Subject: Ceiling-hung robot arm for laser trimming of pressings

Hello,

Our customers trim steel body pressings after forming. Fixed cutting machines take up their floor and can't reach the flanks. We want a six-axis robot arm that hangs from the ceiling and carries a fibre-laser cutting head. We expect to sell 300 a year to press shops, as a mid-priced machine.

The arm must carry 20 kg at its tool flange, with the load's centre up to 80 mm in front of the flange and 80 mm off its axis. Reach from the vertical axis to the wrist should be at least 1,500 mm. The arm must turn 300° about the vertical, and the flange one full turn each way. We need 150°/s on the three main axes and 300°/s at the wrist. Repeatability should be 0.1 mm. If the power fails, nothing may sink.

Pressings spring up to 15 mm either way from their drawn height, and the nozzle must stay 1 mm off the metal. Within 50 mm of the nozzle's tip, nothing may be wider than 35 mm. There is dust and spatter.

The fixing is welded under a steel gantry, in an area of 750 by 550 mm. Fixing, arm and head together may weigh 350 kg. The laser, chiller and gas lines come down from above: a QBH fibre plug, 6 mm hoses, and cutting gas at 10 bar. The control cabinet gives 200 V three-phase, 24 V and 5 V. The tool flange must follow ISO 9409-1-50-4-M6.

The maker is a machine builder with turning, milling, grinding, gear cutting, sheet metal, welding and painting. It buys from foundries, plastics formers and drive suppliers.

Regards

**Design reasoning**

**What the load asks of each axis**

1. The load's centre can lie √(180² + 80²) = 197 mm from the wrist centre, because the flange stands 100 mm out. That gives 20 × 9.81 × 0.197 = 39 N m on the wrist's bend and roll axes, and 16 N m on the flange's turn.

2. The links are 770 mm and √(740² + 200²) = 767 mm, with the shoulder 150 mm off the vertical axis. Reach to the wrist centre is 1,687 mm. At full stretch the load puts 20 × 9.81 × 1.734 = 340 N m on the shoulder. The links add about 590 N m by their estimated masses.

3. Needed holding torque against the drive's rating, and what the brake holds through the gearing:
   - J2 shoulder: about 930 against 1,000 N m; brake 16 × 121 = 1,936 N m.
   - J3 elbow: about 320 against 400 N m; brake 5 × 121 = 605 N m.
   - J4 roll: about 40 against 60 N m; brake 98 N m.
   - J5 bend: about 40 against 44 N m; brake 104 N m.
   - J6 turn: 16 against 21 N m; brake 65 N m.
   - J1 carries no weight in its turning direction. With about 150 kg m² stretched out, 980 N m brings it to 165°/s in 0.44 s.

**Getting power and light through a turning waist**

4. A motor on the J1 axis would be simplest, but it would fill the only place where lines merely twist. Outside, they would have to wrap round the waist. I put the 2.5 kW motor beside the axis, with gears of 32 and 80 teeth and a hollow 55:1 cycloidal reducer. A steel tube with an acetal liner leaves a 52 mm passage for four bundles of 22, 17.5, 13 and 13 mm.

5. J2 needs no passage, so its motor lies on the axis and drives a 121:1 reducer directly. J3's motor sits beside its axis: 83/25 × 36.57 = 121:1.

**Stiff up to the elbow, light beyond it**

6. The upper arm is hollow ductile iron with 7 mm walls, about 120 by 68 mm. Under 20 kg at full stretch it lets the load down by roughly 0.4 mm. The same section in aluminium would give about 0.9 mm. Iron costs about 60 N m of the shoulder's torque, and I accept that. Stress at 930 N m is about 13 MPa.

7. From the elbow on, the housings are aluminium A356-T6, where each kilogram has the longest lever.

**Keeping motors out of the wrist**

8. Motors at the wrist would shorten the drive. Two of 1.5 kg would add about 23 N m at the shoulder, a third of its reserve, and would sit in the spatter. All three wrist motors therefore stay at the elbow.

9. J4 has three spur stages, 75:1. Its last wheel is a scissor pair. Six springs give 6 × 19.4 N/mm × 4 mm × 46.5 mm = 22 N m, against about 10 N m from the 4 kg cutting head, so that mesh has no play while cutting. A 20 kg load can overcome the springs.

10. The forearm hangs on a steel torque tube in two angular contact bearings, 96.5 mm apart at their centres. Eight M8 screws on a 50 mm circle hold it. About 200 N m gives 4 × 200 / (8 × 0.05) = 2.0 kN on the worst screw. A steel ring spreads their heads' load over the aluminium.

11. J5 and J6 run through two nested shafts, mitre gears and toothed belts to strain wave reducers of 80:1 and 50:1. On end bearings alone, the 12 mm inner shaft would whirl at about 6,050 rpm, too near the motor's 5,000. A third needle bearing shortens the long span to 364 mm and raises this to about 11,000 rpm.

**Following a pressing that has sprung**

12. The arm could correct the nozzle's height itself, but it would have to move all its links for each ripple. A small slide moves only the head. It has 40 mm of stroke, a ball screw of 5 mm lead and a 50 W motor: 0.16 N m × 2π / 0.005 m × 0.85 = 171 N, at 200 mm/s. A capacitive sensor reads the gap at the nozzle.

13. Lenses of 50 and 140 mm focal length put the focus 1 mm past the nozzle. Half a millimetre of fibre lift moves it 0.5 × 2.8² = 3.9 mm. A window in a drawer keeps spatter and gas off the lenses. At 10 bar its stress is about 1.2 × 1 MPa × (10/4.1)² = 7 MPa.

**Lines that must survive the motion**

14. The arm's own bundles coil through about 600 mm in the base and waist to take J1. The tool's lines enter through an 80 mm port in the ceiling plate, follow the same axis, hang in two conduits over shoulder and elbow, then run in one conduit to the tool. Its last loop is 1,110 mm long, to follow the wrist.

**Making 300 a year**

- Base, turret, upper arm and the aluminium housings: sand cast, then milled. Die-casting tools would not pay at this number. The castings get 1.5° of draft, 3 mm of stock and cores for the closed rooms.
- Upper arm: both reducer seats are ground, with a relief in the middle for the wheel to run out.
- Motor plate, belt cover, bracket, slide and head blocks: milled from aluminium.
- Spur gears: 16MnCr5, hobbed and carburised. The teeth are not ground, so each is thinned by 0.04 of its module to leave room for distortion.
- Large curved covers: vacuum-formed ABS, 3 mm, with 2.6° of draft. Flat covers: laser-cut sheet.
- Shafts, rings and optical tubes: turned or ground.
- Bought: motors with brakes and encoders, reducers, bearings, seals, mitre gears, belts, rail, ball screw, optics, and fibre plug with receiver.

**Assembly and service**

1. Join turret, J1 reducer and base; fit the cable tube, connector panel and J1 motor.
2. Fit the J2 reducer and motor, then the upper arm.
3. Build the elbow on a bench and join it through the J3 reducer.
4. Fit forearm, nested shafts, motor belts and their motors.
5. Build the wrist apart, set its gears, and bolt it on.
6. Add flange, spacer, bracket, slide and head.
7. Lay the arm's own cables, bolt on the ceiling plate, lay the tool's lines, and fit the covers.

In service, grease nipples reach the gear rooms, lids open onto the motor belts, the window drawer has two thumb screws, and pin holes mark each rotary axis's zero.

**Check against the brief**

- 20 kg at the stated offset: not shown yet. J2 has about 7% in hand, which an error in the estimated masses could use up, and J5 about 9%. Before release the moving parts must be weighed and both sums redone. Reducer ratings must be checked on the data sheets.
- Reach 1,500 mm: met, 1,687 mm.
- 300° about the vertical: met, 340°.
- One flange turn each way: met by the joint, ±450°. Conduit life is to be tested: its last loop takes up all of this turn.
- Speeds: met, 165, 165 and 175°/s, then 350, 340 and 520°/s. The J1 motor then runs at 3,781 of its 4,000 rpm.
- Repeatability 0.1 mm: to be tested.
- No sinking: missed. Once closed, every brake exceeds its load, but the arm drops a little while the brakes close, and the brief allows none. Before release the amplifiers, their control and the encoders must get enough stored energy to hold the motors until the brakes grip. How much has to be worked out from the brakes' closing times and the motors' holding currents; the drop is then to be tested.
- ±15 mm at a 1 mm gap: stroke met, ±20 mm; gap control to be tested.
- 35 mm near the tip: met, 28 mm.
- Fixing area: met, 660 × 490 mm.
- 350 kg: met, 304 kg, with the head estimated at 4 kg.
- QBH, hoses, 10 bar, cabinet supply and ISO flange: met in the interfaces; gas tightness to be tested. The fibre's path is missed: its bends are too tight.
- Dust and spatter: covers and seals provided; to be tested.
- Mid-priced: not costed.

Weak spots:
- The upper arm would meet the ceiling plate up to about 12° before J2's forward end at 160°, depending on J1, so the controller stops J2 at 145°, whatever J1's angle.
- The last conduit loop stands over 400 mm out from the forearm's axis. Its swing must be checked against pressing, gantry and arm before release, and the loop led closer if it touches.
- The fibre bends to a radius of about 30 mm at the head, and also turns too tightly over the ceiling plate, under the shoulder cover, and in front and on top of the elbow. Such fibres usually need 100 mm or more, so it needs wider arcs at all these places before release, and perhaps a larger shoulder cover. The model still has these tight bends, and it also lacks the stored energy that must hold the motors until the brakes grip.
- Two wrist seals rub at up to 5.6 m/s on hardened tracks. Their maker has to confirm that speed in fluid grease, and their wear is to be tested.

design.py (build123d, millimetres) builds the pieces and their assembly, and ends with product, the parts list, where each made piece names the folder of its shop programs. Its other words: bodies: what moves as one, the first standing still; joins: how the copies of a body hold; joints: a tree, each at 0 in the pose drawn; couples: gears, screws, belts and cables; order: each copy with the way it comes from, and how far; show: about six seconds of the product at work; stands: false if it is held, hung or bolted down; mounted: what a wall, door or bench holds; yearly: how many are made in a year; spec: the ratings, loads, sizes and flows of such a product; drives: what moves each axis; tools: tool points with their payload; harnesses: wires and cables with their ends, holds and runs, cut to length; tolerances: datums, sizes and fits that matter, by piece. Part 1 of 5:

FILE: design.py
"""Inverted six-axis arm of the 20 kg class, with a fibre-laser cutting head on a height slide."""
import math
from dataclasses import dataclass, replace
from functools import cache

from build123d import *


# ---------------------------------------------------------------- axes
CEILING = 1594.4  # above the nozzle
SHOULDER_OUT, SHOULDER_DOWN = 150, 500
UPPER_ARM, ELBOW_OFFSET, FOREARM, FLANGE_OUT = 770, 200, 740, 100
POSE = {"J1": -41, "J2": 81.5, "J3": 50.5, "J4": -56, "J5": 65, "J6": 25}
LIMITS = {"J1": (-170, 170), "J2": (-90, 160), "J3": (-170, 120), "J4": (-200, 200), "J5": (-140, 140), "J6": (-450, 450)}  # of the bare arm
STROKE = 40

# Each link has a frame: z points away from the ceiling in base and turret, x runs along the other links.
BASE = Pos(0, 0, CEILING) * Rot(180, 0, 0)
TURRET = BASE * Rot(0, 0, 90 + POSE["J1"])
ARM = TURRET * Pos(SHOULDER_OUT, 0, SHOULDER_DOWN) * Rot(0, POSE["J2"] - 90, 0)
ELBOW = ARM * Pos(UPPER_ARM, 0, 0) * Rot(0, -POSE["J3"], 0)
FORE = ELBOW * Pos(0, 0, ELBOW_OFFSET) * Rot(POSE["J4"], 0, 0)
TILT = FORE * Pos(FOREARM, 0, 0) * Rot(0, POSE["J5"], 0)
TOOL = TILT * Pos(FLANGE_OUT, 0, 0) * Rot(POSE["J6"] - 180, 0, 0)

# ---------------------------------------------------------------- shop sizes
STOCK, BLEND = 3, 3  # machining stock and inside radius of castings
DRAFT, FORM_DRAFT = (math.tan(math.radians(angle)) for angle in (1.5, 2.6))
PRESS, SLIP, PLAY, LEAD_IN = 0.03, 0.03, 0.04, 0.5
BACKLASH = 0.04  # of the module, off each gear; it takes up what the teeth grow and warp in hardening
PITCH = {3: 0.5, 4: 0.7, 5: 0.8, 6: 1, 8: 1.25, 10: 1.5, 12: 1.75, 16: 2}
CLEARANCE = {3: 3.4, 4: 4.5, 5: 5.5, 6: 6.6, 8: 9, 10: 11, 12: 13.5, 16: 17.5}
CAP_HEAD = {3: (5.5, 2.5), 4: (7, 3), 5: (8.5, 4), 6: (10, 5), 8: (13, 6), 10: (16, 8), 12: (18, 10), 16: (24, 14)}  # ISO 4762: head, key
BUTTON_HEAD = {4: (7.6, 2.2, 2.5), 5: (9.5, 2.75, 3)}  # ISO 7380: head, height, key
KNURLED_HEAD = {3: (12, 2.5)}  # DIN 653: head, height
COUNTERBORE = {3: 6, 4: 8, 5: 10, 6: 11, 8: 14.5, 10: 18, 12: 20, 16: 30}
WAYS = {"+x": (1, 0, 0), "-x": (-1, 0, 0), "+y": (0, 1, 0), "-y": (0, -1, 0), "+z": (0, 0, 1), "-z": (0, 0, -1)}
CUT = Mode.SUBTRACT


# ---------------------------------------------------------------- places and outlines
def toward(way):
    return Vector(WAYS[way] if isinstance(way, str) else way).normalized()


def aim(at, way, across=None):
    """The place at a point whose z looks along way."""
    z = toward(way)
    x = toward(across or ("+y" if abs(z.X) > 1e-6 and abs(z.Y) < 0.9 else "+x"))
    return Plane(Vector(at), x - z * x.dot(z), z).location


def spot(place, *at):
    return (place * Pos(*at)).position


def heading(place, way):
    return spot(place, *toward(way)) - place.position


def polar(radius, angle, centre=(0, 0)):
    return centre[0] + radius * math.cos(math.radians(angle)), centre[1] + radius * math.sin(math.radians(angle))


def bearing_of(a, b):
    return math.degrees(math.atan2(b[1] - a[1], b[0] - a[0]))


def bolt_circle(d, count, start=0, without=()):
    return [polar(d / 2, a) for a in (start + 360 * k / count for k in range(count)) if a not in without]


def four(width, height, centre=(0, 0)):
    return [(centre[0] + i * width / 2, centre[1] + j * height / 2) for i, j in ((-1, -1), (1, -1), (1, 1), (-1, 1))]


def lifted(axis, level, u, v):
    """A point of the plane square to an axis; u and v are the other two coordinates, in their order."""
    return Vector({"x": (level, u, v), "y": (u, level, v), "z": (u, v, level)}[axis[-1]])


def outline(corners, radius, inset=0.0):
    """An anticlockwise polygon with round corners, as the circles (u, v, r) of its corners; r is negative in a hollow corner."""
    circles = []
    for before, here, after in zip([corners[-1], *corners], corners, [*corners[1:], corners[0]]):
        a, b = (Vector(q[0] - p[0], q[1] - p[1]).normalized() for p, q in ((before, here), (here, after)))
        side = math.copysign(1, a.cross(b).Z)
        r = side * max((here[2] if len(here) > 2 else radius) - side * inset, min(radius, 2))
        inward = Vector(-a.Y - b.Y, a.X + b.X) * ((inset + r) / (1 + a.dot(b)))
        circles.append((here[0] + inward.X, here[1] + inward.Y, r))
    return circles


def oblong(u0, u1, v0, v1, radius):
    return outline([(u0, v0), (u1, v0), (u1, v1), (u0, v1)], radius)


def grown(circles, by):
    return [(u, v, r + by) for u, v, r in circles]


def between(first, second, share):
    """The outline that lies so far on the way from one to the other."""
    return [tuple(a + (b - a) * share for a, b in zip(p, q)) for p, q in zip(first, second)]


def arcs(circles):
    """Start, middle and end of the arc at each corner of an outline."""
    outward = [bearing_of(a, b) - math.degrees(math.acos((a[2] - b[2]) / math.dist(a[:2], b[:2]))) for a, b in zip(circles, [*circles[1:], circles[0]])]
    found = []
    for (u, v, r), start, end in zip(circles, [outward[-1], *outward], outward):
        sweep = (end - start) % 360 if r > 0 else -((start - end) % 360)
        found.append([polar(r, start + sweep * k / 2, (u, v)) for k in range(3)])
    return found


def sketch(axis, level, circles):
    corners = [[lifted(axis, level, *p) for p in arc] for arc in arcs(circles)]
    edges = []
    for here, after in zip(corners, [*corners[1:], corners[0]]):
        if (here[0] - here[2]).length > 1e-6:
            edges.append(Edge.make_three_point_arc(*here))
        edges.append(Edge.make_line(here[2], after[0]))
    return Face(Wire(edges))


def stepped(steps, lead, inside=False):
    """Points (r, z) along steps (d, z from, z to, and the far d of a cone), with a chamfer on each outer corner."""
    line = [p for d, z0, z1, *far in steps for p in ((d / 2, z0), ((far or [d])[0] / 2, z1))]
    side, points = -1 if inside else 1, []
    for k, (r, z) in enumerate(line):
        other = k + (1 if k % 2 else -1)
        proud = not 0 <= other < len(line) or side * (r - line[other][0]) > 1.5 * lead
        pair = [(r - side * lead, z), (r, z + (-lead if k % 2 else lead))]
        points += (pair[::-1] if k % 2 else pair) if proud and lead else [(r, z)]
    return [p for k, p in enumerate(points) if k == 0 or p != points[k - 1]]


# ---------------------------------------------------------------- features, for use inside BuildPart
def slab(axis, start, end, circles, mode=Mode.ADD):
    extrude(sketch(axis, start, circles), end - start, dir=WAYS["+" + axis[-1]], mode=mode)


def lofted(axis, sections, mode=Mode.ADD, smooth=False):
    loft([sketch(axis, level, circles) for level, circles in sections], ruled=not smooth, mode=mode)


def drafted(axis, levels, parting, circles, mode=Mode.ADD):
    """An outline drawn through levels; it narrows away from the parting."""
    lofted(axis, [(h, grown(circles, -abs(h - parting) * DRAFT)) for h in levels], mode)


def turned(outside, inside=(), place=Location(), lead=LEAD_IN, mode=Mode.ADD):
    """A stepped profile, revolved about the z of place."""
    skin = stepped(outside, lead)
    hollow = stepped(inside, lead, True) if inside else [(0, skin[0][1]), (0, skin[-1][1])]
    section = Face(Wire.make_polygon([spot(place, r, 0, z) for r, z in skin + hollow[::-1]]))
    revolve(section, Axis(place.position, heading(place, "+z")), mode=mode)


def rod(at, way, d, length, mode=Mode.ADD):
    with Locations(aim(at, way)):
        Cylinder(d / 2, length, align=(Align.CENTER, Align.CENTER, Align.MIN), mode=mode)


def hexagon(across, start, end, mode=Mode.ADD):
    slab("z", start, end, outline(bolt_circle(across / math.cos(math.radians(30)), 6), 0), mode)


@dataclass
class Holes:
    """Holes whose mouths look along way. kind: drill, ream or tap. sink: depth of a counterbore. on: a tapped hole's core runs on to this depth."""
    spots: list
    way: object
    d: float
    depth: float
    kind: str = "drill"
    sink: float = 0
    sink_d: float = 0
    on: float = 0
    fine: float = 0
    through: bool = False
    pointed: bool = False

    @property
    def pitch(self):
        return self.fine or PITCH[self.d]

    @property
    def core(self):
        return math.floor((self.d - self.pitch) * 10 + 0.51) / 10

    @property
    def core_depth(self):
        return self.on or self.depth + 2 * self.pitch

    def seen_from(self, place):
        back = place.inverse()
        return replace(self, spots=[spot(back, *p) for p in self.spots], way=heading(back, self.way))

    def threads(self):
        return [{"male": False, "d": self.d, "pitch": self.pitch, "from": Vector(p), "to": Vector(p) - toward(self.way) * self.depth} for p in self.spots]

    def cut(self):
        steps = [(self.d, self.depth)] + [(self.sink_d, self.sink)] * bool(self.sink) + ([(self.core, self.core_depth)] if self.kind == "tap" else [])
        for d, depth in steps:
            with Locations(*[aim(Vector(p) + toward(self.way), self.way) for p in self.spots]):
                Cylinder(d / 2, depth + 1, align=(Align.CENTER, Align.CENTER, Align.MAX), mode=CUT)
        if self.pointed:
            with Locations(*[aim(Vector(p) - toward(self.way) * self.depth, -toward(self.way)) for p in self.spots]):
                Cone(self.d / 2, 0, 0.3 * self.d, align=(Align.CENTER, Align.CENTER, Align.MIN), mode=CUT)


@dataclass
class Bore:
    """A round seat whose mouth looks along way. cored: the hole that is there before. fit: H7, with a lead-in."""
    at: tuple
    way: str
    d: float
    depth: float
    cored: float = 0
    fit: bool = False

    def cut(self):
        mouth = [(self.d, -LEAD_IN, 0, self.d + 2 * LEAD_IN)] * self.fit
        turned([(self.d, -self.depth, -LEAD_IN * self.fit), *mouth], place=aim(self.at, self.way), lead=0, mode=CUT)


@dataclass
class Pocket:
    """A milled pocket or step that opens along way, with its floor at level."""
    way: str
    level: float
    depth: float
    circles: list

    def cut(self):
        extrude(sketch(self.way, self.level, self.circles), self.depth, dir=WAYS[self.way], mode=CUT)


class Facing(Pocket):
    """A face from which a face mill takes the stock."""


@dataclass
class Score:
    """A straight V-groove of 90 degrees in a face that looks along way; on an edge it is a chamfer."""
    way: str
    start: tuple
    end: tuple
    depth: float

    def cut(self):
        start, up, run = Vector(self.start), toward(self.way), Vector(self.end) - Vector(self.start)
        side = up.cross(run.normalized()) * 2 * self.depth
        section = Face(Wire.make_polygon([start - up * self.depth, start + up * self.depth + side, start + up * self.depth - side]))
        extrude(section, run.length, dir=run.normalized(), mode=CUT)


def machined(features):
    for feature in features:
        feature.cut()


@dataclass
class Bolts:
    """A set of screws on a link. place lies on the tapped face and looks toward the heads; grip is what they clamp."""
    link: Location
    place: Location
    pattern: list
    d: int
    length: int
    grip: float
    sink: float = 0
    head: str = "Cap"

    @property
    def piece(self):
        return f"{self.head} screw M{self.d}x{self.length}"

    def level(self, z):
        return [spot(self.place, u, v, z) for u, v in self.pattern]

    def tapped(self, through=0):
        return Holes(self.level(0), heading(self.place, "+z"), self.d, through or math.ceil(self.length - self.grip + 1.5 * PITCH[self.d]), "tap", through=bool(through))

    def clear(self):
        return Holes(self.level(self.grip + self.sink), heading(self.place, "+z"), CLEARANCE[self.d], self.grip + self.sink, sink=self.sink, sink_d=COUNTERBORE[self.d], through=True)

    def from_behind(self):
        """The clearance holes, drilled from the joint face."""
        return Holes(self.level(0), heading(self.place, "-z"), CLEARANCE[self.d], self.grip + self.sink, through=True)

    def counterbores(self):
        return replace(self.clear(), depth=self.sink)


@dataclass
class Gear:
    module: float
    teeth: int
    width: float

    @property
    def radius(self):
        return self.module * self.teeth / 2

    @property
    def tip(self):
        return self.module * (self.teeth + 2)


def meshed(gear, angle, mate, line):
    """The angle at which mate meshes with a gear that stands at angle; line is the direction from the gear to mate."""
    return line + 180 + 180 / mate.teeth - (angle - line) * gear.teeth / mate.teeth


def toothed(teeth, flank, level):
    """A wheel's section from four points (radius, half angle) of a flank: root, foot, middle and tip."""
    edges = []
    for k in range(teeth):
        up, down, after = ([Vector(*polar(r, 360 * n / teeth + side * math.degrees(a)), level) for r, a in flank] for n, side in ((k, -1), (k, 1), (k + 1, -1)))
        edges += [Edge.make_line(*up[:2]), Edge.make_three_point_arc(*up[1:]), Edge.make_line(up[3], down[3]), Edge.make_three_point_arc(*down[:0:-1]), Edge.make_line(down[1], down[0]), Edge.make_line(down[0], after[0])]
    return Face(Wire(edges))


def spur_teeth(gear, start=0):
    """Cuts involute teeth of 20 degrees into the blank, with a tooth on +x."""
    base, root = gear.radius * math.cos(math.radians(20)), gear.radius - 1.25 * gear.module
    unrolled = lambda r: math.tan(a := math.acos(min(base / r, 1))) - a
    half = lambda r: (math.pi / 2 - BACKLASH) / gear.teeth + unrolled(gear.radius) - unrolled(r)
    flank = [(r, half(r)) for r in (root, max(base, gear.radius - gear.module), gear.radius, gear.tip / 2 + 0.1)]
    gaps = Face(Wire.make_circle(gear.tip / 2 + 1, Plane.XY.offset(start)), [toothed(gear.teeth, flank, start).outer_wire()])
    extrude(gaps, gear.width, dir=(0, 0, 1), mode=CUT)


def set_screw_hole(outside, bore, level, d):
    """Tapped into a hub from the side opposite its key or flat."""
    return Holes([(-outside / 2, 0, level)], "-x", d, (outside - bore) / 2 + 1, "tap", through=True)


@dataclass
class Keyed:
    """A shaft with a parallel key to DIN 6885."""
    shaft: float
    key: float

    @property
    def keyway(self):
        return self.shaft / 2 + {3: 1.4, 5: 2.3, 6: 2.8}[self.key]


@dataclass
class Motor(Keyed):
    """An AC servo motor with brake and encoder: face on z = 0, shaft along +z."""
    square: float
    length: float
    pilot: float
    circle: float
    screw: int
    flange: float
    shaft_length: float
    sockets: tuple  # power, encoder: (mouth, way, diameter)

    @property
    def pattern(self):
        return bolt_circle(self.circle, 4, 45)


@dataclass
class Reducer:
    """A reducer unit with its own output bearing: the case seats on z = 0, the output face looks along +z."""
    case: list
    output: float
    height: float
    hub: float
    input: list
    hollow: float = 0
    ring: tuple = ()  # O-ring in the seat: bore, cord

    @property
    def pilot(self):
        return self.case[0][0]


# ---------------------------------------------------------------- bought drives
# The motors have the usual flanges; their short bodies, shafts and sockets are built to the robot maker's order.
MOTOR_130 = Motor(22, 6, 130, 205, 110, 145, 8, 12, 42, (((72, -22, -135), "+x", 19), ((66, 22, -180), "+x", 14)))
MOTOR_90 = Motor(19, 6, 90, 143, 80, 100, 6, 8, 36, (((55, -12, -22), "+x", 18), ((55, 12, -22), "+x", 14)))
MOTOR_60 = Motor(9, 3, 60, 105, 50, 70, 5, 8, 30, (((12, 0, -111), "-z", 16), ((-12, 0, -111), "-z", 14)))
MOTOR_40 = Motor(6, 0, 40, 66, 30, 46, 3, 5, 15, (((25, 0, -25), "+x", 10), ((25, 0, -55), "+x", 10)))
MOTOR_SEAT = 4.6  # a pilot of 3 on an O-ring of 2, squeezed by a fifth
PINION_HUBS = {22: (38, 12, 6, 8), 19: (32, 10, 6, 6), 9: (17, 7, 4, 4)}  # by the shaft: diameter, length, set screw and its length
J1_REDUCER = Reducer([(182, -5, 0), (224, 0, 54)], 168, 60, 98, [(74 - PLAY, -17, -13), (98, -13, 45)], 68, (186, 2))
J2_REDUCER = Reducer([(170, -36, 0), (210, 0, 25)], 152, 32, 40, [(40, -50, 20)], 22, (174, 2))
J3_REDUCER = Reducer([(132, -4, 0), (162, 0, 18), (130, 18, 45)], 112, 51, 44, [(16 - PLAY, -13, -9), (44, -9, 35)], 0, (135, 1.5))
J5_REDUCER = Reducer([(90, 0, 24)], 64, 30, 32, [(20, -22, 0), (32, 0, 26)], 13)
J6_REDUCER = Reducer([(62, -4, 0), (79, 0, 18)], 54, 24, 26, [(12, -51, 0), (26, 0, 20)])
BEARING_SIZES = {"71914": (70, 100, 16), "7008": (40, 68, 15), "6804": (20, 32, 7), "6000": (10, 26, 8), "63000": (10, 26, 12), "6800": (10, 19, 5), "696": (6, 15, 5)}
WAIST_SEAL, NOSE_SEAL = (65, 85, 10), (70, 90, 8)  # DIN 3760, as plain rings
DECK_RING, RING_GROOVE = (76, 2), (80, 1.6)  # O-rings on both sides of the base's deck; the J3 motor takes the same
SHIM, WAVE_WASHER = (55, 67.9, 0.5), (27, 31.8, 1)  # the shim is picked to preload the two J4 bearings by 0.07, of which 40 K of warming take 0.045
WASHERS, LARGE_WASHER = {4: (4.3, 9, 0.8), 6: (6.4, 12, 1.6), 8: (8.4, 16, 1.6)}, (5.3, 15, 2)  # ISO 7089, DIN 7349

# ---------------------------------------------------------------- base
PLATE = (660, 490, 31.75)  # the upper arm would meet it short of the end of J2; the cell's software limit comes first
FOOT, FOOT_THICK, FOOT_HOLES = 330, 22, 285
BASE_TOP, BASE_DECK, BASE_WALL, BASE_PAD = 215, 195, 10, 196
BASE_CONE = (326, 276)
BASE_FLAT = (150, 139)  # the flat on the cone's front: its distance from the axis at foot and top
FOOT_LUG, _front = 104, [(FOOT / 2, FOOT / 2), (118, FOOT / 2), (92, BASE_FLAT[0] + 1)]
FOOT_EDGE = [*four(FOOT, FOOT)[:2], *_front, *((-x, y) for x, y in _front[::-1])]
PANEL_FACE, PANEL_MIDDLE, PANEL, PANEL_WINDOW = -165, 100, (190, 140, 3.04), (156, 106)
PANEL_AT = aim((0, PANEL_FACE, PANEL_MIDDLE), "-y")
POWER_SPOT, POWER_CUTOUT, POWER_HOLES = (-20, -28), (86, 35), (103, 32)  # a bulkhead housing of size 16B
SIGNAL_SPOT, SIGNAL_CUTOUT, SIGNAL_HOLES = (60, -28), 20, (22.6, 22.6)  # an M23 flange socket
SOCKET_HIGH, SOCKET_DEEP = 26, 10
BATTERY_SPOT, BATTERY_BOX, BATTERY_NECK = (0, 26), (66, 58, 20), 14
BOARD, BOARD_SPOT, BOARD_HOLES, BOARD_POST = (120, 40, 1.6), (0, 31), (112, 32), 8
BOARD_AT = PANEL_AT * Pos(*BOARD_SPOT, -BOARD_POST) * Rot(0, 180, 0)
ENCODER_PINS = ("+5V", "0V", "VBAT", "{}_SD+", "{}_SD-", "SCREEN")
TRUNK_PINS = ["5V_IN", "0V", *(pin.format(axis) for axis in LIMITS for pin in ENCODER_PINS[3:5]), "SCREEN"]
DECK_LOW, DECK_TOP = 272, 324
CABLE_TUBE = [(112, -5, 0), (WAIST_SEAL[0], 0, DECK_TOP - BASE_DECK)], [(58, -5, DECK_TOP - BASE_DECK)]
TUBE_AT = Pos(0, 0, BASE_DECK)
TUBE_LINER = [(65, -8, -5), (58 + 2 * PRESS, -5, 15), (58 + 2 * PRESS, 15, 18, 57.8), (57.8, 18, 132)], [(57, -8, -2, 52), (52, -2, 126), (52, 126, 132, 55)]  # its flared mouths keep the cables off the steel
TRUNK_CLAMP, ARM_CLAMP = ((22, 17.5), 17, 34), ((17, 14.5), 14, 28)  # bores, their distance from the screw, height
LINE_CLAMP, LOOP_CLAMP = ((13, 13), 11, 20), ((19, 19), 15, 26)
PLATE_PORT = 80  # the tool's lines leave through the ceiling plate, on the axis of J1
PLATE_BUSH = [(PLATE_PORT + 10, -PLATE[2] - 4, -PLATE[2]), (PLATE_PORT - 0.4, -PLATE[2], 2)], [(PLATE_PORT + 2, -PLATE[2] - 4, 4 - PLATE[2], PLATE_PORT - 6), (PLATE_PORT - 6, 4 - PLATE[2], 2)]
BRACKET_SHEET, BRACKET_WIDTH, BRACKET_FOOT, BRACKET_RISE = 3.04, 70, 20, 134
BRACKET_OUT, BASE_CLAMP_LEVEL = 54, 70  # the clamp stands beside the axis, and the cables coil from it into the tube
BRACKET_AT = aim((0, BRACKET_OUT, BASE_DECK - 5), "-z")
WAIST_LUG, WAIST_LEDGE = (7, 114, 134, 17), (45, 114, 124, 3)  # half width, y from, y to, height
STOP_SIDES, STOP_FOOT, STOP_NOSE, STOP_TIP = (-136, -115), (47, 16), 6, 220  # x from and to; the foot's half length and thickness; half the nose; z of its tip
STOP_PAD = (21, 15, 5)
EARTH_AT, EARTH_COLLAR = aim((0, -65, BASE_DECK), "-z"), 4
FOOT_EARTH_AT = aim((80, PANEL_FACE, 14), "-y")

# ---------------------------------------------------------------- turret
J1_AT = aim((0, 0, DECK_LOW), "-z")
J1_WHEEL, J1_PINION = Gear(2, 80, 18), Gear(2, 32, 20)
J1_CENTRES = J1_WHEEL.radius + J1_PINION.radius
J1_WHEEL_AT = Pos(0, 0, DECK_LOW + 13)
J1_MOTOR_AT = aim((0, J1_CENTRES, DECK_TOP), "-z", "-y")
J1_ROTOR_AT = aim((0, J1_CENTRES, DECK_TOP), "-z", (*polar(1, meshed(J1_WHEEL, 0, J1_PINION, 90)), 0))
J2_FACE, J2_MOTOR_FACE, TURRET_PARTING = -85, -28, -75
J2_AT = aim((SHOULDER_OUT, J2_FACE, SHOULDER_DOWN), "-y")
J2_MOTOR_AT = aim((SHOULDER_OUT, J2_MOTOR_FACE, SHOULDER_DOWN), "-y", "-z")
# The deck follows the reducer's ring and the pinion, and thins out under the motor: y; x from and to at its top, and at its face; z of that face.
DECK = [(-122, -112, 100, -108, 96, 270), (TURRET_PARTING, -140, 120, -138, 118, 266), (0, -138, 118.5, -136.5, 116.5, 267.4), (46, -137, 113, -135, 108, 268.3), (72, -106, 102, -94, 93, 268.8),
        (96, -86, 86, -68, 68, 269.3), (114, -76, 76, -44, 44, 269.7), (140, -73, 73, -32, 32, 270.3), (155, -71.5, 71.5, -14, 14, 274), (166, -70.5, 70.5, -30, 30, 302), (181, -66, 66, -25, 25, 304)]
DECK_EDGE = 310
UPRIGHT = [(-52, 274), (116, 274, 8), (243, 452), (248, 532), (208, 585), (95, 585), (-42, 430)]
HOOD_ROOM = [(-90, 250), (80, 250), (228, 457, 12), (233, 533.5, 12), (205, 570, 12), (100, 570), (100, 630), (-90, 630)]
BOSS_RADIUS, BOSS_FLARE = 108, [(-68, 0.88), (-58, 0.58), (-46, 0.3), (-32, 0.11), (-14, 0)]  # the hood swells into the reducer's round boss: y, share of the way
LIPS = [[(156, 342), (236, 454.3, 15), (240.3, 520), (234.3, 520), (231, 456.4, 11), (150, 343)], [(194, 578), (104, 578), (104, 572.8), (194, 572.8)]]
SEAM, HOOD_LIP, COVER_WALL = 28, 22, 3
# The shoulder cover's outline at the seam, at the crease and at its face.
COVER_RIM = [(-92, 280), (117, 280), (240, 453), (245, 531), (206, 582), (62, 582), (38, 604), (-66, 604), (-92, 578)]
COVER_CREASE = 180
COVER_FACE = 235, [(-30, 372), (180, 389), (221, 446), (225, 540), (208, 562), (80, 553), (40, 551), (-8, 549), (-24, 530)]
COVER_EDGE = DECK_TOP + 7
POST_SPOT = (-46, 36.5)
BUFFER, BUFFER_GRIP, BUFFER_RADIUS = (42, 30), 17, 150
STOP_LEAD = 10  # degrees from a buffer's centre at the end of the range to its lug, which it meets 2 further on


def stop_face(centre, angle):
    """The inner and outer end of a lug's radial face."""
    return [polar(BUFFER_RADIUS + reach, angle, centre) for reach in (-18, 18)]


_forward, _backward = (stop_face((SHOULDER_OUT, SHOULDER_DOWN), 90 - angle) for angle in (LIMITS["J2"][1] + STOP_LEAD, LIMITS["J2"][0] - STOP_LEAD))
J2_LUGS = [[(112, 274), (150, 274), *_forward[::-1], (140, 370)], [(-16, 418), (36, 418), *_backward]]

# ---------------------------------------------------------------- upper arm
ARM_INNER, ARM_OUTER, ARM_PARTING, ARM_WALL = -120, -188, -135, 7
ARM_ROWS = [(40, 96, ARM_OUTER), (130, 80, ARM_OUTER), (220, 67, ARM_OUTER), (600, 60, ARM_OUTER), (745, 62, -160)]  # x, half width, outer face
SHOULDER_HUB, ELBOW_HUB = (212, -114, -190), (152, -116, -164)  # diameter, inner face, outer face
HUB_FLOOR = -140
SEAT_RELIEF = (50, 0.5)  # lets the grinding wheel run out in the middle of each reducer's seat
ARM_HOLES, ARM_HOLE = (235, 420, 605), 42
J3_BUFFER_ANGLE, J3_LUG_TOP, J3_LUG_THICK = 25, -101, 22
_angle = LIMITS["J3"][1] + J3_BUFFER_ANGLE + STOP_LEAD
_face = stop_face((UPPER_ARM, 0), _angle)
_lug = [*_face, *(polar(J3_LUG_THICK, _angle + 90, p) for p in _face[::-1])]
J3_LUGS = [_lug, [(x, -z) for x, z in _lug[::-1]]]
ARM_EARTH_AT = aim((280, ARM_OUTER + 1.5, 42), "-y")
ARM_BOSS = (140, -48)
ARM_CLAMPS = (180, 560)

# ---------------------------------------------------------------- elbow
J3_FACE, J3_MOTOR_FACE = -95, -52
J3_AT = aim((0, J3_FACE, 0), "-y")
J3_WHEEL, J3_PINION = Gear(1.5, 83, 12), Gear(1.5, 25, 14)
J3_CENTRES = J3_WHEEL.radius + J3_PINION.radius
J3_WHEEL_AT = aim((0, J3_FACE + 9, 0), "+y")
J3_MOTOR_AT = aim((J3_CENTRES, J3_MOTOR_FACE, 0), "-y", "-x")
J3_ROTOR_AT = aim((J3_CENTRES, J3_MOTOR_FACE, 0), "-y") * Rot(0, 0, meshed(J3_WHEEL, 0, J3_PINION, 0))
PLATE_BACK, CASE_BACK, CASE_FLOOR, CASE_FRONT, NOSE = 56, 78, 130, 148, 192
CASE_SIDE, CASE_LOW, CASE_TOP = 84, 70, 277
NOSE_HOLES = bolt_circle(116, 10)  # spare M4 threads round the forearm's root
CASE = [(J3_FACE, 106), (-30, 84, 12), (-20, CASE_LOW - 12), (CASE_SIDE, CASE_LOW - 12), (CASE_SIDE, 232), (40, CASE_TOP), (-40, CASE_TOP), (J3_FACE, 238)]
# The nose flares from the forearm's root into the gear case: its outline there and at its foot, about the J4 axis, and the share of the flare at each x.
NOSE_RIM = [(0, -68), (40, -58), (67, -30), (67, 32), (36, 60), (0, 66), (-36, 59), (-65, 27), (-65, -27), (-38, -58)]
NOSE_FOOT = [(0, -98), (54, -80), (83, -44), (83, 31), (39, 76), (0, 79), (-40, 75), (-72, 34), (-69, -34), (-42, -72)]
NOSE_FLARE = [(CASE_FRONT - 2, 1), (158, 0.66), (172, 0.36), (NOSE + 5, 0)]
CASE_BROW = [(-38, 147, 100), (-8, 164.6, 119), (0, 165, 120), (CASE_SIDE - 1, 162, 104)]  # the stiffener under the square cover: y, x to, z to
SIDE_BAY, SIDE_RIB = (102, 143, 103, 166, 64), (145, 157)  # a bay in the case's side: x and z from and to, its floor; the rib before it
PINION_ROOM = 17
J4_PINION, J4_WHEEL, J4_SECOND, J4_THIRD, J4_RING = Gear(1, 20, 12), Gear(1, 80, 10), Gear(1, 20, 15), Gear(1.5, 17, 23), Gear(1.5, 80, 15)
J4_PLANES = (81, 94, 105)  # where the three wheels begin
# The output gear is a scissor pair. Its thin half is wound on by one tooth against six springs, 22 N m in all, so that the last mesh has no play.
SCISSOR, SCISSOR_BORE, SCISSOR_FLOAT = replace(J4_RING, width=5.9), 75, 0.1
SCISSOR_FACE = J4_PLANES[2] + J4_RING.width
SCISSOR_WIND, SCISSOR_SPREAD = 360 / SCISSOR.teeth, math.degrees(2 * BACKLASH * SCISSOR.module / SCISSOR.radius)
SPRING_WIRE, SPRING_OUTER, SPRING_COILS, SPRING_FREE, SPRING_FITTED = 1.4, 8, 7, 22, 18  # 19 N/mm
SPRING_RADIUS, SPRING_ANGLES = 46.5, range(30, 360, 60)
J4_SPOT, FIRST_SPOT = (0, ELBOW_OFFSET), (6, 123)
J4_MOTOR_SPOT = polar(J4_PINION.radius + J4_WHEEL.radius, -34, FIRST_SPOT)
_sides = math.dist(J4_SPOT, FIRST_SPOT), J4_THIRD.radius + J4_RING.radius, J4_SECOND.radius + J4_WHEEL.radius
SECOND_SPOT = polar(_sides[1], bearing_of(J4_SPOT, FIRST_SPOT) - math.degrees(math.acos((_sides[0] ** 2 + _sides[1] ** 2 - _sides[2] ** 2) / (2 * _sides[0] * _sides[1]))), J4_SPOT)
SECOND_ANGLE = meshed(J4_RING, POSE["J4"] + SCISSOR_SPREAD / 2, J4_THIRD, bearing_of(J4_SPOT, SECOND_SPOT))
FIRST_ANGLE = meshed(J4_WHEEL, SECOND_ANGLE, J4_SECOND, bearing_of(SECOND_SPOT, FIRST_SPOT))
SECOND_AT = aim((CASE_BACK, *SECOND_SPOT), "+x") * Rot(0, 0, SECOND_ANGLE)
FIRST_AT = aim((CASE_BACK, *FIRST_SPOT), "+x") * Rot(0, 0, FIRST_ANGLE)
J4_MOTOR_FACE, J5_MOTOR_FACE, J6_MOTOR_FACE, BELT_CASE_WALL, PULLEY_ROOM = 63, 24, 7, 14, 45
J4_MOTOR_AT = aim((J4_MOTOR_FACE, *J4_MOTOR_SPOT), "+x", "+z")
J4_ROTOR_AT = aim(J4_MOTOR_AT.position, "+x") * Rot(0, 0, meshed(J4_WHEEL, FIRST_ANGLE, J4_PINION, bearing_of(FIRST_SPOT, J4_MOTOR_SPOT)))
COUNTERSHAFT_SEAT, JOURNAL = ((26, 0, 8.15), (20, 8, 1)), 8  # diameter, start and depth of seat and relief, for 0.3 of end float
WHEEL_SEAT, KEY_LENGTH, KEY_DEPTH = Keyed(13, 5), 10, 3
FLAT = 0.8  # every D-shaped seat has a flat of this depth
ROOT, ROOT_SEAT, ROOT_WALL, NOSE_BEARING = 194, 197, 209, 162
_collar = SCISSOR_FACE + SCISSOR.width + SCISSOR_FLOAT
TORQUE_TUBE = [(40, 66, 81), (47, 81, J4_PLANES[2]), (48 - PLAY, J4_PLANES[2], SCISSOR_FACE), (SCISSOR_BORE - PLAY, SCISSOR_FACE, _collar), (81, _collar, 132),
               (78, 132, NOSE_BEARING), (70, NOSE_BEARING, ROOT_SEAT)], [(25, 66, ROOT_SEAT)]
LOAD_RING_THICK = 5
LOAD_RING = [(66, ROOT_WALL, ROOT_WALL + LOAD_RING_THICK)], [(30, ROOT_WALL, ROOT_WALL + LOAD_RING_THICK)]  # spreads the root screws' load over the casting
ALONG = aim((0, 0, 0), "+x")
BELT_PITCH, BELT_WIDTH, BELT_BACK, BELT_MIDDLE, PULLEY_TEETH, PULLEY_LENGTH = 5, 9, 1.7, 9.5, 24, 16  # HTD 5M
PULLEY = PULLEY_TEETH * BELT_PITCH / math.pi - 1.14
MOTOR_BELT, WRIST_BELT, TAKE_UP = 245, 475, 10  # an idler takes up so much of each wrist belt
MOTOR_SPAN, WRIST_SPAN = ((length - PULLEY_TEETH * BELT_PITCH) / 2 for length in (MOTOR_BELT, WRIST_BELT - TAKE_UP))
J5_SIDE, J6_SIDE = 176, 252
J5_MOTOR_SPOT, J6_MOTOR_SPOT = polar(MOTOR_SPAN, J5_SIDE, J4_SPOT), polar(MOTOR_SPAN, J6_SIDE, J4_SPOT)
J5_MOTOR_AT, J6_MOTOR_AT = aim((J5_MOTOR_FACE, *J5_MOTOR_SPOT), "+x"), aim((J6_MOTOR_FACE, *J6_MOTOR_SPOT), "+x", "+z")
BELT_CASE = [(-51, 97), (11, 97), (12, 126), (22, 172), (40, 186), (40, 236), (-94, 236), (-94, 160), (-51, 160)]
# Through a window in the belt case each belt is led onto its motor's pulley, and its tension is measured.
BELT_WINDOWS = {"J5 lid": ("+z", (J5_MOTOR_FACE, -57, 236)), "J6 lid": ("-y", (J6_MOTOR_FACE, -51, 128))}
BELT_WINDOW, BELT_LID, BELT_LID_SHEET = (15, 30, 18), (2, 31.5, 22), 1.52  # from and to, counted from the motor's face, and half the width
ROUND_COVER = [(-84, -142, 42), (68, -142, 36), (68, -73, 14), (30, -73, 6), (30, 20, 30), (-24, 68, 30), (-84, 68, 28)]
ROUND_RIM, COVER_TOP, SHELF = -72, 97, (-72, -56)
PILLAR, PILLAR_FACE, PILLAR_SCREW = 12.7, 57.9, (74, -92)  # a square bar behind the rounded cover's top screw
SQUARE_COVER, SQUARE_SHEET, SQUARE_RIM = (32, 154, -70, 67), 1.52, -66  # x from, x to, z from, z to
SQUARE_TABS, TAB_LINE = (95, 138), 82

# ---------------------------------------------------------------- forearm and wrist
WRIST_FACE, WRIST_FLANGE, FOREARM_WALL = 537, 59, 8
VISOR_END, VISOR_LOW = 584, 53  # the crown reaches on over the wrist's gear case: its tip and underside
# x; crown: y, half width; shoulder: y, half width; flank: y; keel: y, half width
FOREARM_ROWS = [(ROOT - 4, 54, 22, 24, 54, -24, -54, 22), (236, 57, 20, 30, 55, -28, -55, 24), (305, 92, 18, 56, 59, -40, -57, 36), (556, 105, 25, 62, 62, -44, -60, 42), (VISOR_END, 52, 44, 42, 62, -44, -60, 42)]
LID, LID_FACE, LID_SHEET, END_WALL = (320, 516, -37, 51), 63, 1.9, 503
SPIGOT = 86
APEX = FOREARM - WRIST_SPAN
LARGE_MITRE, SMALL_MITRE = Gear(1.5, 36, 7), Gear(1.25, 24, 6)
LARGE_BACK, SMALL_BACK, SMALL_FRONT = 36, 23, 12.5  # mounting distances; the cross shaft's mitre gear runs clear of the J5 reducer's face
BEARING_PLATE = [(SPIGOT - PLAY, -16, 4)], [(28, -16, APEX - LARGE_BACK - 7 - WRIST_FACE), (32, APEX - LARGE_BACK - 7 - WRIST_FACE, APEX - LARGE_BACK - WRIST_FACE), (62, APEX - LARGE_BACK - WRIST_FACE, 4)]
# Each wrist shaft has its origin at the apex of its mitre gear.
OUTER_AT, SLEEVE_AT = aim((APEX, 0, 0), "-x", "-y"), aim((APEX, 0, 0), "-y", "-x") * Rot(0, 0, 180 / LARGE_MITRE.teeth)
INNER_AT, LAY_AT = aim((APEX, 0, 0), "-x", "+y"), aim((APEX, 0, 0), "-y", "-x") * Rot(0, 0, 180 / SMALL_MITRE.teeth)
CROSS_AT, J6_MITRE_AT = aim((0, 0, 0), "-y", "+x") * Rot(0, 0, 180 / SMALL_MITRE.teeth), ALONG
OUTER_SHAFT = (20, 14.6, SMALL_BACK + 1, APEX - PLATE_BACK + PULLEY_LENGTH)  # diameter, bore, from, to
INNER_SHAFT = (12, 11, OUTER_SHAFT[3] + 1 + PULLEY_LENGTH)
THRUST_WASHER = (12.1, OUTER_SHAFT[0], 0.95)  # covers the outer shaft's ground end
SHAFT_LEAD = (0.25, 1.5)  # off the diameter, over this length
NEEDLE, STEADY_DEPTH = (12, 16, 14), 140  # a third needle bearing, so deep in the outer shaft, puts the inner shaft's whirling speed over 11000 rpm
SHAFT_SEAL = (12, 16, 3)  # shuts each gear room off from the belts
CHEEK, J5_FACE, BELT_FLOOR, BELT_RIM, LAY_SEAT = -46, -54, -60, -94, 30
MITRE_ROOM = oblong(-38, LAY_SEAT, -30, 30, 10)
WRIST_TOP, WRIST_HALF, POCKET_BACK = VISOR_LOW - 1, 62, 604
# The two ribs and the pocket between them, level by level: y, where the ribs end, half the width over them.
RIBS, POCKET_HALF, POCKET_FLOOR = [(CHEEK - 1, 664, 54), (-38, 658, 44), (-24, 650, 39), (8, 629, 37), (44, 606, 35.5)], 28, CHEEK - 4
MITRE_INLET, MITRE_OUTLET = aim((APEX + 14, 9, 1 - WRIST_HALF), "-z"), aim((POCKET_BACK - 2, 21, 0), "+x")
BELT_ROOM, BELT_SCREWS, BELT_WALL = 26, 31, 37  # from the pulleys' centres; a belt passes their flanges through 4.5
J5_AT = aim((FOREARM, J5_FACE, 0), "+y")
IDLER_SPOT, IDLER_HOLE, IDLER_STUD = (108, 5.2), 8, ([(14, 0, 2.5), (10 - SLIP, 2.5, 14.5)], [])  # the stud shifts 1.5 each way to tension its belt
SECOND_BELT = -BELT_FLOOR + PULLEY_LENGTH + 1
IDLER_SLEEVE = [(14, -2.5, 2.5), (10 - SLIP, 2.5, 15)], [(7, -2.5, 15)]  # on the stud's end; it shifts 1 each way for the second belt
IDLERS = {name: aim((APEX + IDLER_SPOT[0], y, IDLER_SPOT[1]), "-y") for name, y in (("J5 idler", BELT_FLOOR), ("J6 idler", -SECOND_BELT))}
_seal = SECOND_BELT - 1 - SHAFT_SEAL[2]
SEAL_TRACK = (_seal - 4, _seal + SHAFT_SEAL[2])  # the lay shaft and the cross shaft are hardened here, short of their pulleys' flats
LAY_SLEEVE = [(20, 25, LARGE_BACK), (23.5, LARGE_BACK, 46), (20, 46, SECOND_BELT - 1)], [(13, 25, _seal), (SHAFT_SEAL[1], _seal, SECOND_BELT - 1)]
GEAR_SPACER = [(12.8, -LAY_SEAT, 1 - LAY_SEAT), (16, 1 - LAY_SEAT, -SMALL_BACK)], [(10.05, -LAY_SEAT, -SMALL_BACK)]  # sets the lay shaft's mitre gear, and takes its thrust
TILT_RADIUS, TILT_LOW, TILT_FLOOR, TILT_TOP, TILT_BLOCK, J6_FACE, TILT_FRONT = 57, -26, -18, 12, 53, 62, 80
J6_AT = aim((J6_FACE, 0, 0), "+x")
J6_BARREL, J6_PAD = [(40, 48), (62, 46.5), (TILT_FRONT + 6, 44.5)], (50, 12)  # x and radius; the flat on it: y, half width
WRIST_COVER = [(0, 0, 55), (44, -46, 8), (44, 46, 8)]
WEDGE = [(-6, 6.5, 5.5, 5, 36), (12, 15, 12.5, 8.5, 38), (38, 30, 24, 15, 40), (43, 30, 24, 15, 40), (51, 22, 17, 11, 38)]  # x; height of crown, shoulder and edge; half width
BELT_COVER, BELT_COVER_THICK = [(APEX + 6, 0, BELT_WALL - 1.5), (FOREARM, 0, BELT_WALL - 1.5)], 8
BELT_COVER_SEAT = 5.3  # the lay shaft's bearing floats in this depth; the cross shaft's lies on the floor, and takes its mitre gear's thrust

# ---------------------------------------------------------------- tool
ISO_CIRCLE, ISO_RECESS, ISO_PILOT, ISO_PIN = 50, 31.5, 63, 6  # ISO 9409-1-50-4-M6
TOOL_FLANGE = [(70, -19, -6), (ISO_PILOT, -6, 0)], [(J6_REDUCER.output, -19, -14), (20, -14, -6), (ISO_RECESS, -6, 0)]
SPACER_LENGTH = 70
SPACER = [(ISO_RECESS - PLAY, -5, 0), (68, 0, SPACER_LENGTH), (ISO_RECESS - PLAY, SPACER_LENGTH, SPACER_LENGTH + 4)], [(22, -5, SPACER_LENGTH + 4)]
SLIDE_BACK, SLIDE_FLOOR, SLIDE_RIM, SLIDE_FRONT, SLIDE_LOW, SLIDE_TOP, SLIDE_HALF = 124, 132, 147, 164, -108, 36, 34
SLIDE_NECK, SLIDE_SEAT = 157, 8  # the front of the coupling's housing; the thickness of the motor's seat
BRACKET_PLATE, BRACKET_HALF, BRACKET_FLANGE, BRACKET_SHELF, BRACKET_TOP = 111, 36, 10, -8, 30  # the plate's back and half width; the shelf's underside and top
GUSSET_HALF, GUSSET_THICK, GUSSET_TOE = 22, 5, -102
GUSSET = [(SPACER_LENGTH, -36), (104, GUSSET_TOE), (SLIDE_BACK, GUSSET_TOE), (SLIDE_BACK, BRACKET_TOP), (SPACER_LENGTH, BRACKET_TOP)]
GUSSET_WINDOWS = [[(SPACER_LENGTH + BRACKET_FLANGE, -32), (104, -32), (104, -14), (SPACER_LENGTH + BRACKET_FLANGE, -14)], [(81, -40), (104, -85), (104, -40)]]
SCREW_SPOT, SCREW_LEAD, RAIL_Y, CARRIAGE_Z = (SLIDE_FLOOR + 12, 14), 5, -13, -58
SLIDE_MOTOR_AT = aim((*SCREW_SPOT, SLIDE_TOP), "-z", "+y")
BEAM, HEAD = 198, (46, 60)
HEAD_AT = Pos(BEAM, 0, 0)
HEAD_LEVELS = (-138, -94, -80, -58)  # gas block, drawer housing, lens block
GAS_LEVEL, WINDOW, WINDOW_SEAL, WINDOW_GROOVE = -108, (27.9, 4.1), (19, 1.5), (22, 1.1)
HEAD_BACK = BEAM - HEAD[0] / 2
GAS_AT = aim((BEAM, HEAD[1] / 2, GAS_LEVEL), "+y")
DRAWER_HALF, DRAWER_BACK, DRAWER_FRONT, DRAWER_BAR, DRAWER_HIGH, DRAWER_PLAY = 17, BEAM - 18, BEAM + 22, 5, 9.9, 0.1
DRAWER_TOP, WINDOW_SEAT = HEAD_LEVELS[1] + DRAWER_HIGH, HEAD_LEVELS[1] + 2.3
WINDOW_RING = [(30, 0, 3)], [(20, 0, 3)]
# The fibre ends 50 above the collimating lens's upper principal plane. The focus lies 140 under the focusing lens's lower one,
# and 1.3 further for the window: on the work, 1 past the nozzle.
FIBRE_END, LENS, COLLIMATING_SEAT, FOCUSING_SEAT = 10, (21.9, 4), -38.6, -71
TUBE_TOP, SLEEVE_TOP, FOCUS_LOCK = 18, 34, 8
COLLIMATOR = [(30, -66, -60), (28.4, -60, -58), (33, -58, TUBE_TOP)], [(24, -66, -58), (22, -58, COLLIMATING_SEAT), (18, COLLIMATING_SEAT, -4), (25, -4, TUBE_TOP)]
LENS_RING = [(24, -4.5, -1), (21.5, -1, 0)], [(18, -4.5, 0)]
LENS_SPACER = [(LENS[0], -60, COLLIMATING_SEAT - LENS[1])], [(19, -60, COLLIMATING_SEAT - LENS[1])]
# The focus ring lifts the sleeve, and the fibre with it, 0.5 a turn, which moves the focus 3.9: 7 each way in all. Two set screws lock the sleeve.
FOCUS_SLEEVE = [(25 - SLIP, -2, 5), (23, 5, 11), (25 - SLIP, 11, TUBE_TOP + 1), (30, TUBE_TOP + 1, SLEEVE_TOP)], [(19, -2, 24), (24, 24, SLEEVE_TOP)]
FOCUS_RING = [(35, TUBE_TOP, 28)], [(30, TUBE_TOP, 28)]
FOCUS_SCREWS = [aim((*polar(11.5, angle), FOCUS_LOCK), (*polar(1, angle), 0)) for angle in (0, 90)]
# Two fine screws push the focusing lens's cell against two spring plungers, 1 each way, to centre the beam in the nozzle.
CELL, CELL_ROOF, CELL_FLOAT, CELL_LEVEL = 33, -67, 1.2, -73.5
LENS_CELL = [(CELL, HEAD_LEVELS[2], CELL_ROOF - 0.1)], [(24, HEAD_LEVELS[2], -74), (22, -74, FOCUSING_SEAT), (18, FOCUSING_SEAT, CELL_ROOF - 0.1)]
CENTRING, PLUNGERS = ({way: aim(toward(way) * CELL / 2 + Vector(BEAM, 0, CELL_LEVEL), way) for way in ways} for ways in (("+x", "+y"), ("-x", "-y")))
PLUG_SEAT, BAYONET = 46, (3, 14, 49)  # QBH; the pins' diameter, reach and level
SENSOR_CONE = [(23, -192, -156, 29), (30, -156, -142), (42, -142, -138), (22.4, -138, -136), (24, -136, -130)], [(16, -192, -184), (15, -184, -130)]
SOCKET_AT = aim((-15, 0, -149), "-x")
SOCKET_HOLE = [Holes([SOCKET_AT.position], "-x", 5, 9, "ream", through=True)]
NOZZLE = [(4, -214, -207, 15), (15, -207, -199), (6.6, -199, -197), (8, -197, -192)], [(1.5, -214, -211), (4, -211, -192)]
CONDUIT_CLIP, CONDUIT_STRAP = (27, 24, 16), (27, 44, 10)  # bore, distance from the screw, width

# ---------------------------------------------------------------- screws
# Cap screws are class 12.9. They and the set screws get medium thread locker, which also seals the grease outlets; button screws have a nylon patch.
# Those that bear on aluminium or go into it are tightened as class 8.8.
# The ABS covers give the last millimetre as their screws draw up, and are drawn unbent
ONE = [(0, 0)]


def on_rim(corners, k, share, level, inset):
    """The place on side k of a cover's outline (x, z), so far inside it, that looks outward."""
    a, b = (Vector(p[0], level, p[1]) for p in (corners[k], corners[(k + 1) % len(corners)]))
    out = Vector((b - a).Z, 0, -(b - a).X).normalized()
    return aim(a + (b - a) * share - out * inset, out)


def motor_bolts(link, place, motor, length):
    return Bolts(link, place * Rot(180, 0, 0), motor.pattern, motor.screw, length, motor.flange)


BOLTS = {
    "foot": Bolts(BASE, Location(), four(FOOT_HOLES, FOOT_HOLES), 16, 45, FOOT_THICK - 2, 2),
    "plate clamp": Bolts(BASE, aim((0, -130, -PLATE[2]), "-z"), ONE, 6, 30, LINE_CLAMP[2]),
    "panel": Bolts(BASE, PANEL_AT, four(PANEL[0] - 18, PANEL[1] - 18), 5, 12, PANEL[2]),
    "power socket": Bolts(BASE, PANEL_AT * Pos(*POWER_SPOT, PANEL[2]), four(*POWER_HOLES), 4, 10, 5),
    "signal socket": Bolts(BASE, PANEL_AT * Pos(*SIGNAL_SPOT, PANEL[2]), four(*SIGNAL_HOLES), 3, 8, 3),
    "battery": Bolts(BASE, PANEL_AT * Pos(*BATTERY_SPOT, PANEL[2]), [(-39, 0), (39, 0)], 3, 8, 4),
    "board": Bolts(BASE, BOARD_AT, four(*BOARD_HOLES), 3, 6, BOARD[2]),
    "J1 output": Bolts(BASE, J1_AT * Pos(0, 0, J1_REDUCER.height), bolt_circle(140, 8, 22.5), 12, 35, 17),
    "tube": Bolts(BASE, aim((0, 0, BASE_DECK), "-z"), [polar(48, 60), polar(48, 120)], 5, 16, 5),
    "bracket": Bolts(BASE, aim((0, 0, BASE_DECK), "-z"), [polar(48, 240), polar(48, 300)], 5, 16, 5 + BRACKET_SHEET),
    "base clamp": Bolts(BASE, aim((0, BRACKET_OUT, BASE_CLAMP_LEVEL), "+y", "+z"), ONE, 6, 45, TRUNK_CLAMP[2]),
    "J1 case": Bolts(TURRET, J1_AT, bolt_circle(204, 12, without=[270]), 8, 60, 45, 9),
    "J1 wheel": Bolts(TURRET, J1_WHEEL_AT, bolt_circle(87, 6), 5, 20, 12, 6),
    "J1 motor": motor_bolts(TURRET, J1_MOTOR_AT, MOTOR_130, 20),
    "J1 stop": Bolts(TURRET, aim((sum(STOP_SIDES) / 2, 0, DECK_LOW), "-z"), [(0, -34), (0, 34)], 12, 35, STOP_FOOT[1]),
    "J2 case": Bolts(TURRET, J2_AT, bolt_circle(192, 12, 15), 8, 30, 16, 9),
    "J2 motor": motor_bolts(TURRET, J2_MOTOR_AT, MOTOR_130, 20),
    "J1 outlet": Bolts(TURRET, aim((30, DECK[0][0], 292), "-y"), ONE, 6, 8, 0),
    "J2 outlet": Bolts(TURRET, aim((SHOULDER_OUT, J2_MOTOR_FACE + STOCK, SHOULDER_DOWN - 77), "+y"), ONE, 6, 8, 0),
    "waist clamp": Bolts(TURRET, aim((0, J2_MOTOR_FACE + STOCK, 395), "+y"), ONE, 6, 60, TRUNK_CLAMP[2] + LINE_CLAMP[2]),
    "deck clamp": Bolts(TURRET, Pos(-98, -85, DECK_TOP) * Rot(0, 0, 20), ONE, 6, 65, ARM_CLAMP[2] + LOOP_CLAMP[2]),
    **{f"shoulder cover {k}": Bolts(TURRET, on_rim(COVER_RIM, k, share, SEAM + 12, COVER_WALL + 0.9), ONE, 5, 10, COVER_WALL + 0.55, head="Button") for k, share in ((1, 0.5), (2, 0.55), (4, 0.5))},
    "cover post": Bolts(TURRET, Pos(*POST_SPOT, COVER_RIM[7][1] - COVER_WALL - 0.8), ONE, 5, 10, COVER_WALL + 0.65, head="Button"),
    "J2 output": Bolts(ARM, aim((0, J2_FACE - J2_REDUCER.height, 0), "-y"), bolt_circle(120, 10), 12, 40, 23),
    "J3 output": Bolts(ARM, aim((UPPER_ARM, J3_FACE - J3_REDUCER.height, 0), "-y"), bolt_circle(84, 8), 10, 35, 18),
    "J2 buffer": Bolts(ARM, aim((BUFFER_RADIUS, ARM_INNER + 2, 0), "+y"), ONE, 12, 35, BUFFER_GRIP, BUFFER[1] - BUFFER_GRIP),
    "arm clamps": Bolts(ARM, aim((0, SHOULDER_HUB[2], 0), "-y", "-z"), [(0, x) for x in ARM_CLAMPS], 6, 35, ARM_CLAMP[2]),
    "J3 case": Bolts(ELBOW, J3_AT, bolt_circle(148, 12, without=[0]), 6, 25, 11, 7),
    "J3 wheel": Bolts(ELBOW, J3_WHEEL_AT, bolt_circle(32, 4), 5, 16, 6.5, 5.5),
    "J3 motor": replace(motor_bolts(ELBOW, J3_MOTOR_AT, MOTOR_90, 20), grip=MOTOR_90.flange + WASHERS[6][2]),
    "J3 outlet": Bolts(ELBOW, Rot(0, -45, 0) * aim((-80.8, -82, 0), "-x"), ONE, 6, 8, 0),
    "J3 buffer": Bolts(ELBOW, J3_AT, [polar(BUFFER_RADIUS, J3_BUFFER_ANGLE)], 12, 35, BUFFER_GRIP, BUFFER[1] - BUFFER_GRIP),
    "motor plate": Bolts(ELBOW, aim((CASE_BACK, 0, 0), "-x", "+z"), [(117, -87), (77.5, -15), (138, 74), (196, 75), (252, 52), (250, -58), (200, -84)], 6, 25, 15, 7),
    "belt case high": Bolts(ELBOW, aim((PLATE_BACK, 0, 0), "-x", "+z"), [(104, -18), (226, 30)], 5, 30, 22, PLATE_BACK - J6_MOTOR_FACE - 22),
    "belt case low": Bolts(ELBOW, aim((PLATE_BACK, 0, 0), "-x", "+z"), [(167, -72)], 5, 30, 22, PLATE_BACK - J5_MOTOR_FACE - 22),
    **{name: Bolts(ELBOW, aim(at, way), [(8, -7), (8, 7)], 4, 8, BELT_LID_SHEET, head="Button") for name, (way, at) in BELT_WINDOWS.items()},
    "J4 motor": motor_bolts(ELBOW, J4_MOTOR_AT, MOTOR_60, 16),
    # M4 in the flanges' holes of 5.5: these two motors shift 0.75 each way to tension their belts.
    **{name: replace(motor_bolts(ELBOW, place, MOTOR_60, 16), d=4, grip=MOTOR_60.flange + WASHERS[4][2]) for name, place in (("J5 motor", J5_MOTOR_AT), ("J6 motor", J6_MOTOR_AT))},
    "square cover": Bolts(ELBOW, aim((0, COVER_TOP - SQUARE_SHEET, TAB_LINE), "+y"), [(x, 0) for x in SQUARE_TABS], 6, 12, SQUARE_SHEET),
    "square front": Bolts(ELBOW, aim((SQUARE_COVER[1] - SQUARE_SHEET, -58, 20), "+x"), ONE, 5, 10, SQUARE_SHEET, head="Button"),
    **{f"round cover {k}": Bolts(ELBOW, on_rim(ROUND_COVER, k, share, ROUND_RIM + 8, COVER_WALL + 1), ONE, 5, 10, COVER_WALL + 1.05, head="Button") for k, share in ((0, 0.5), (1, 0.68), (6, 0.5))},
    "pillar": Bolts(ELBOW, aim((PILLAR_FACE - PILLAR / 2, SHELF[1], PILLAR_SCREW[1]), "-y"), ONE, 6, 30, SHELF[1] - SHELF[0]),
    "round cover top": Bolts(ELBOW, aim((PILLAR_FACE, *PILLAR_SCREW), "+x"), ONE, 5, 10, COVER_WALL + 0.65, head="Button"),
    "elbow clamp": Bolts(ELBOW, aim((CASE_FRONT, -74, 100), "+x"), ONE, 6, 65, ARM_CLAMP[2] + LOOP_CLAMP[2]),
    "top clamp": Bolts(ELBOW, aim((100, -22, CASE_TOP), "+z", "+y"), ONE, 6, 35, ARM_CLAMP[2]),
    "side clamp": Bolts(ELBOW, aim((114, -78, 250.4), (0, -43, 60), "-y"), ONE, 6, 30, LINE_CLAMP[2]),
    "elbow clip": Bolts(ELBOW, Pos(135, 24, CASE_TOP) * Rot(0, 0, 100), ONE, 6, 12, 2),
    "J4 ring": Bolts(FORE, aim((SCISSOR_FACE, 0, 0), "-x"), bolt_circle(64, 6), 6, 20, 8, 7),
    "root": Bolts(FORE, aim((ROOT_SEAT, 0, 0), "+x"), bolt_circle(50, 8), 8, 30, ROOT_WALL - ROOT_SEAT + LOAD_RING_THICK),
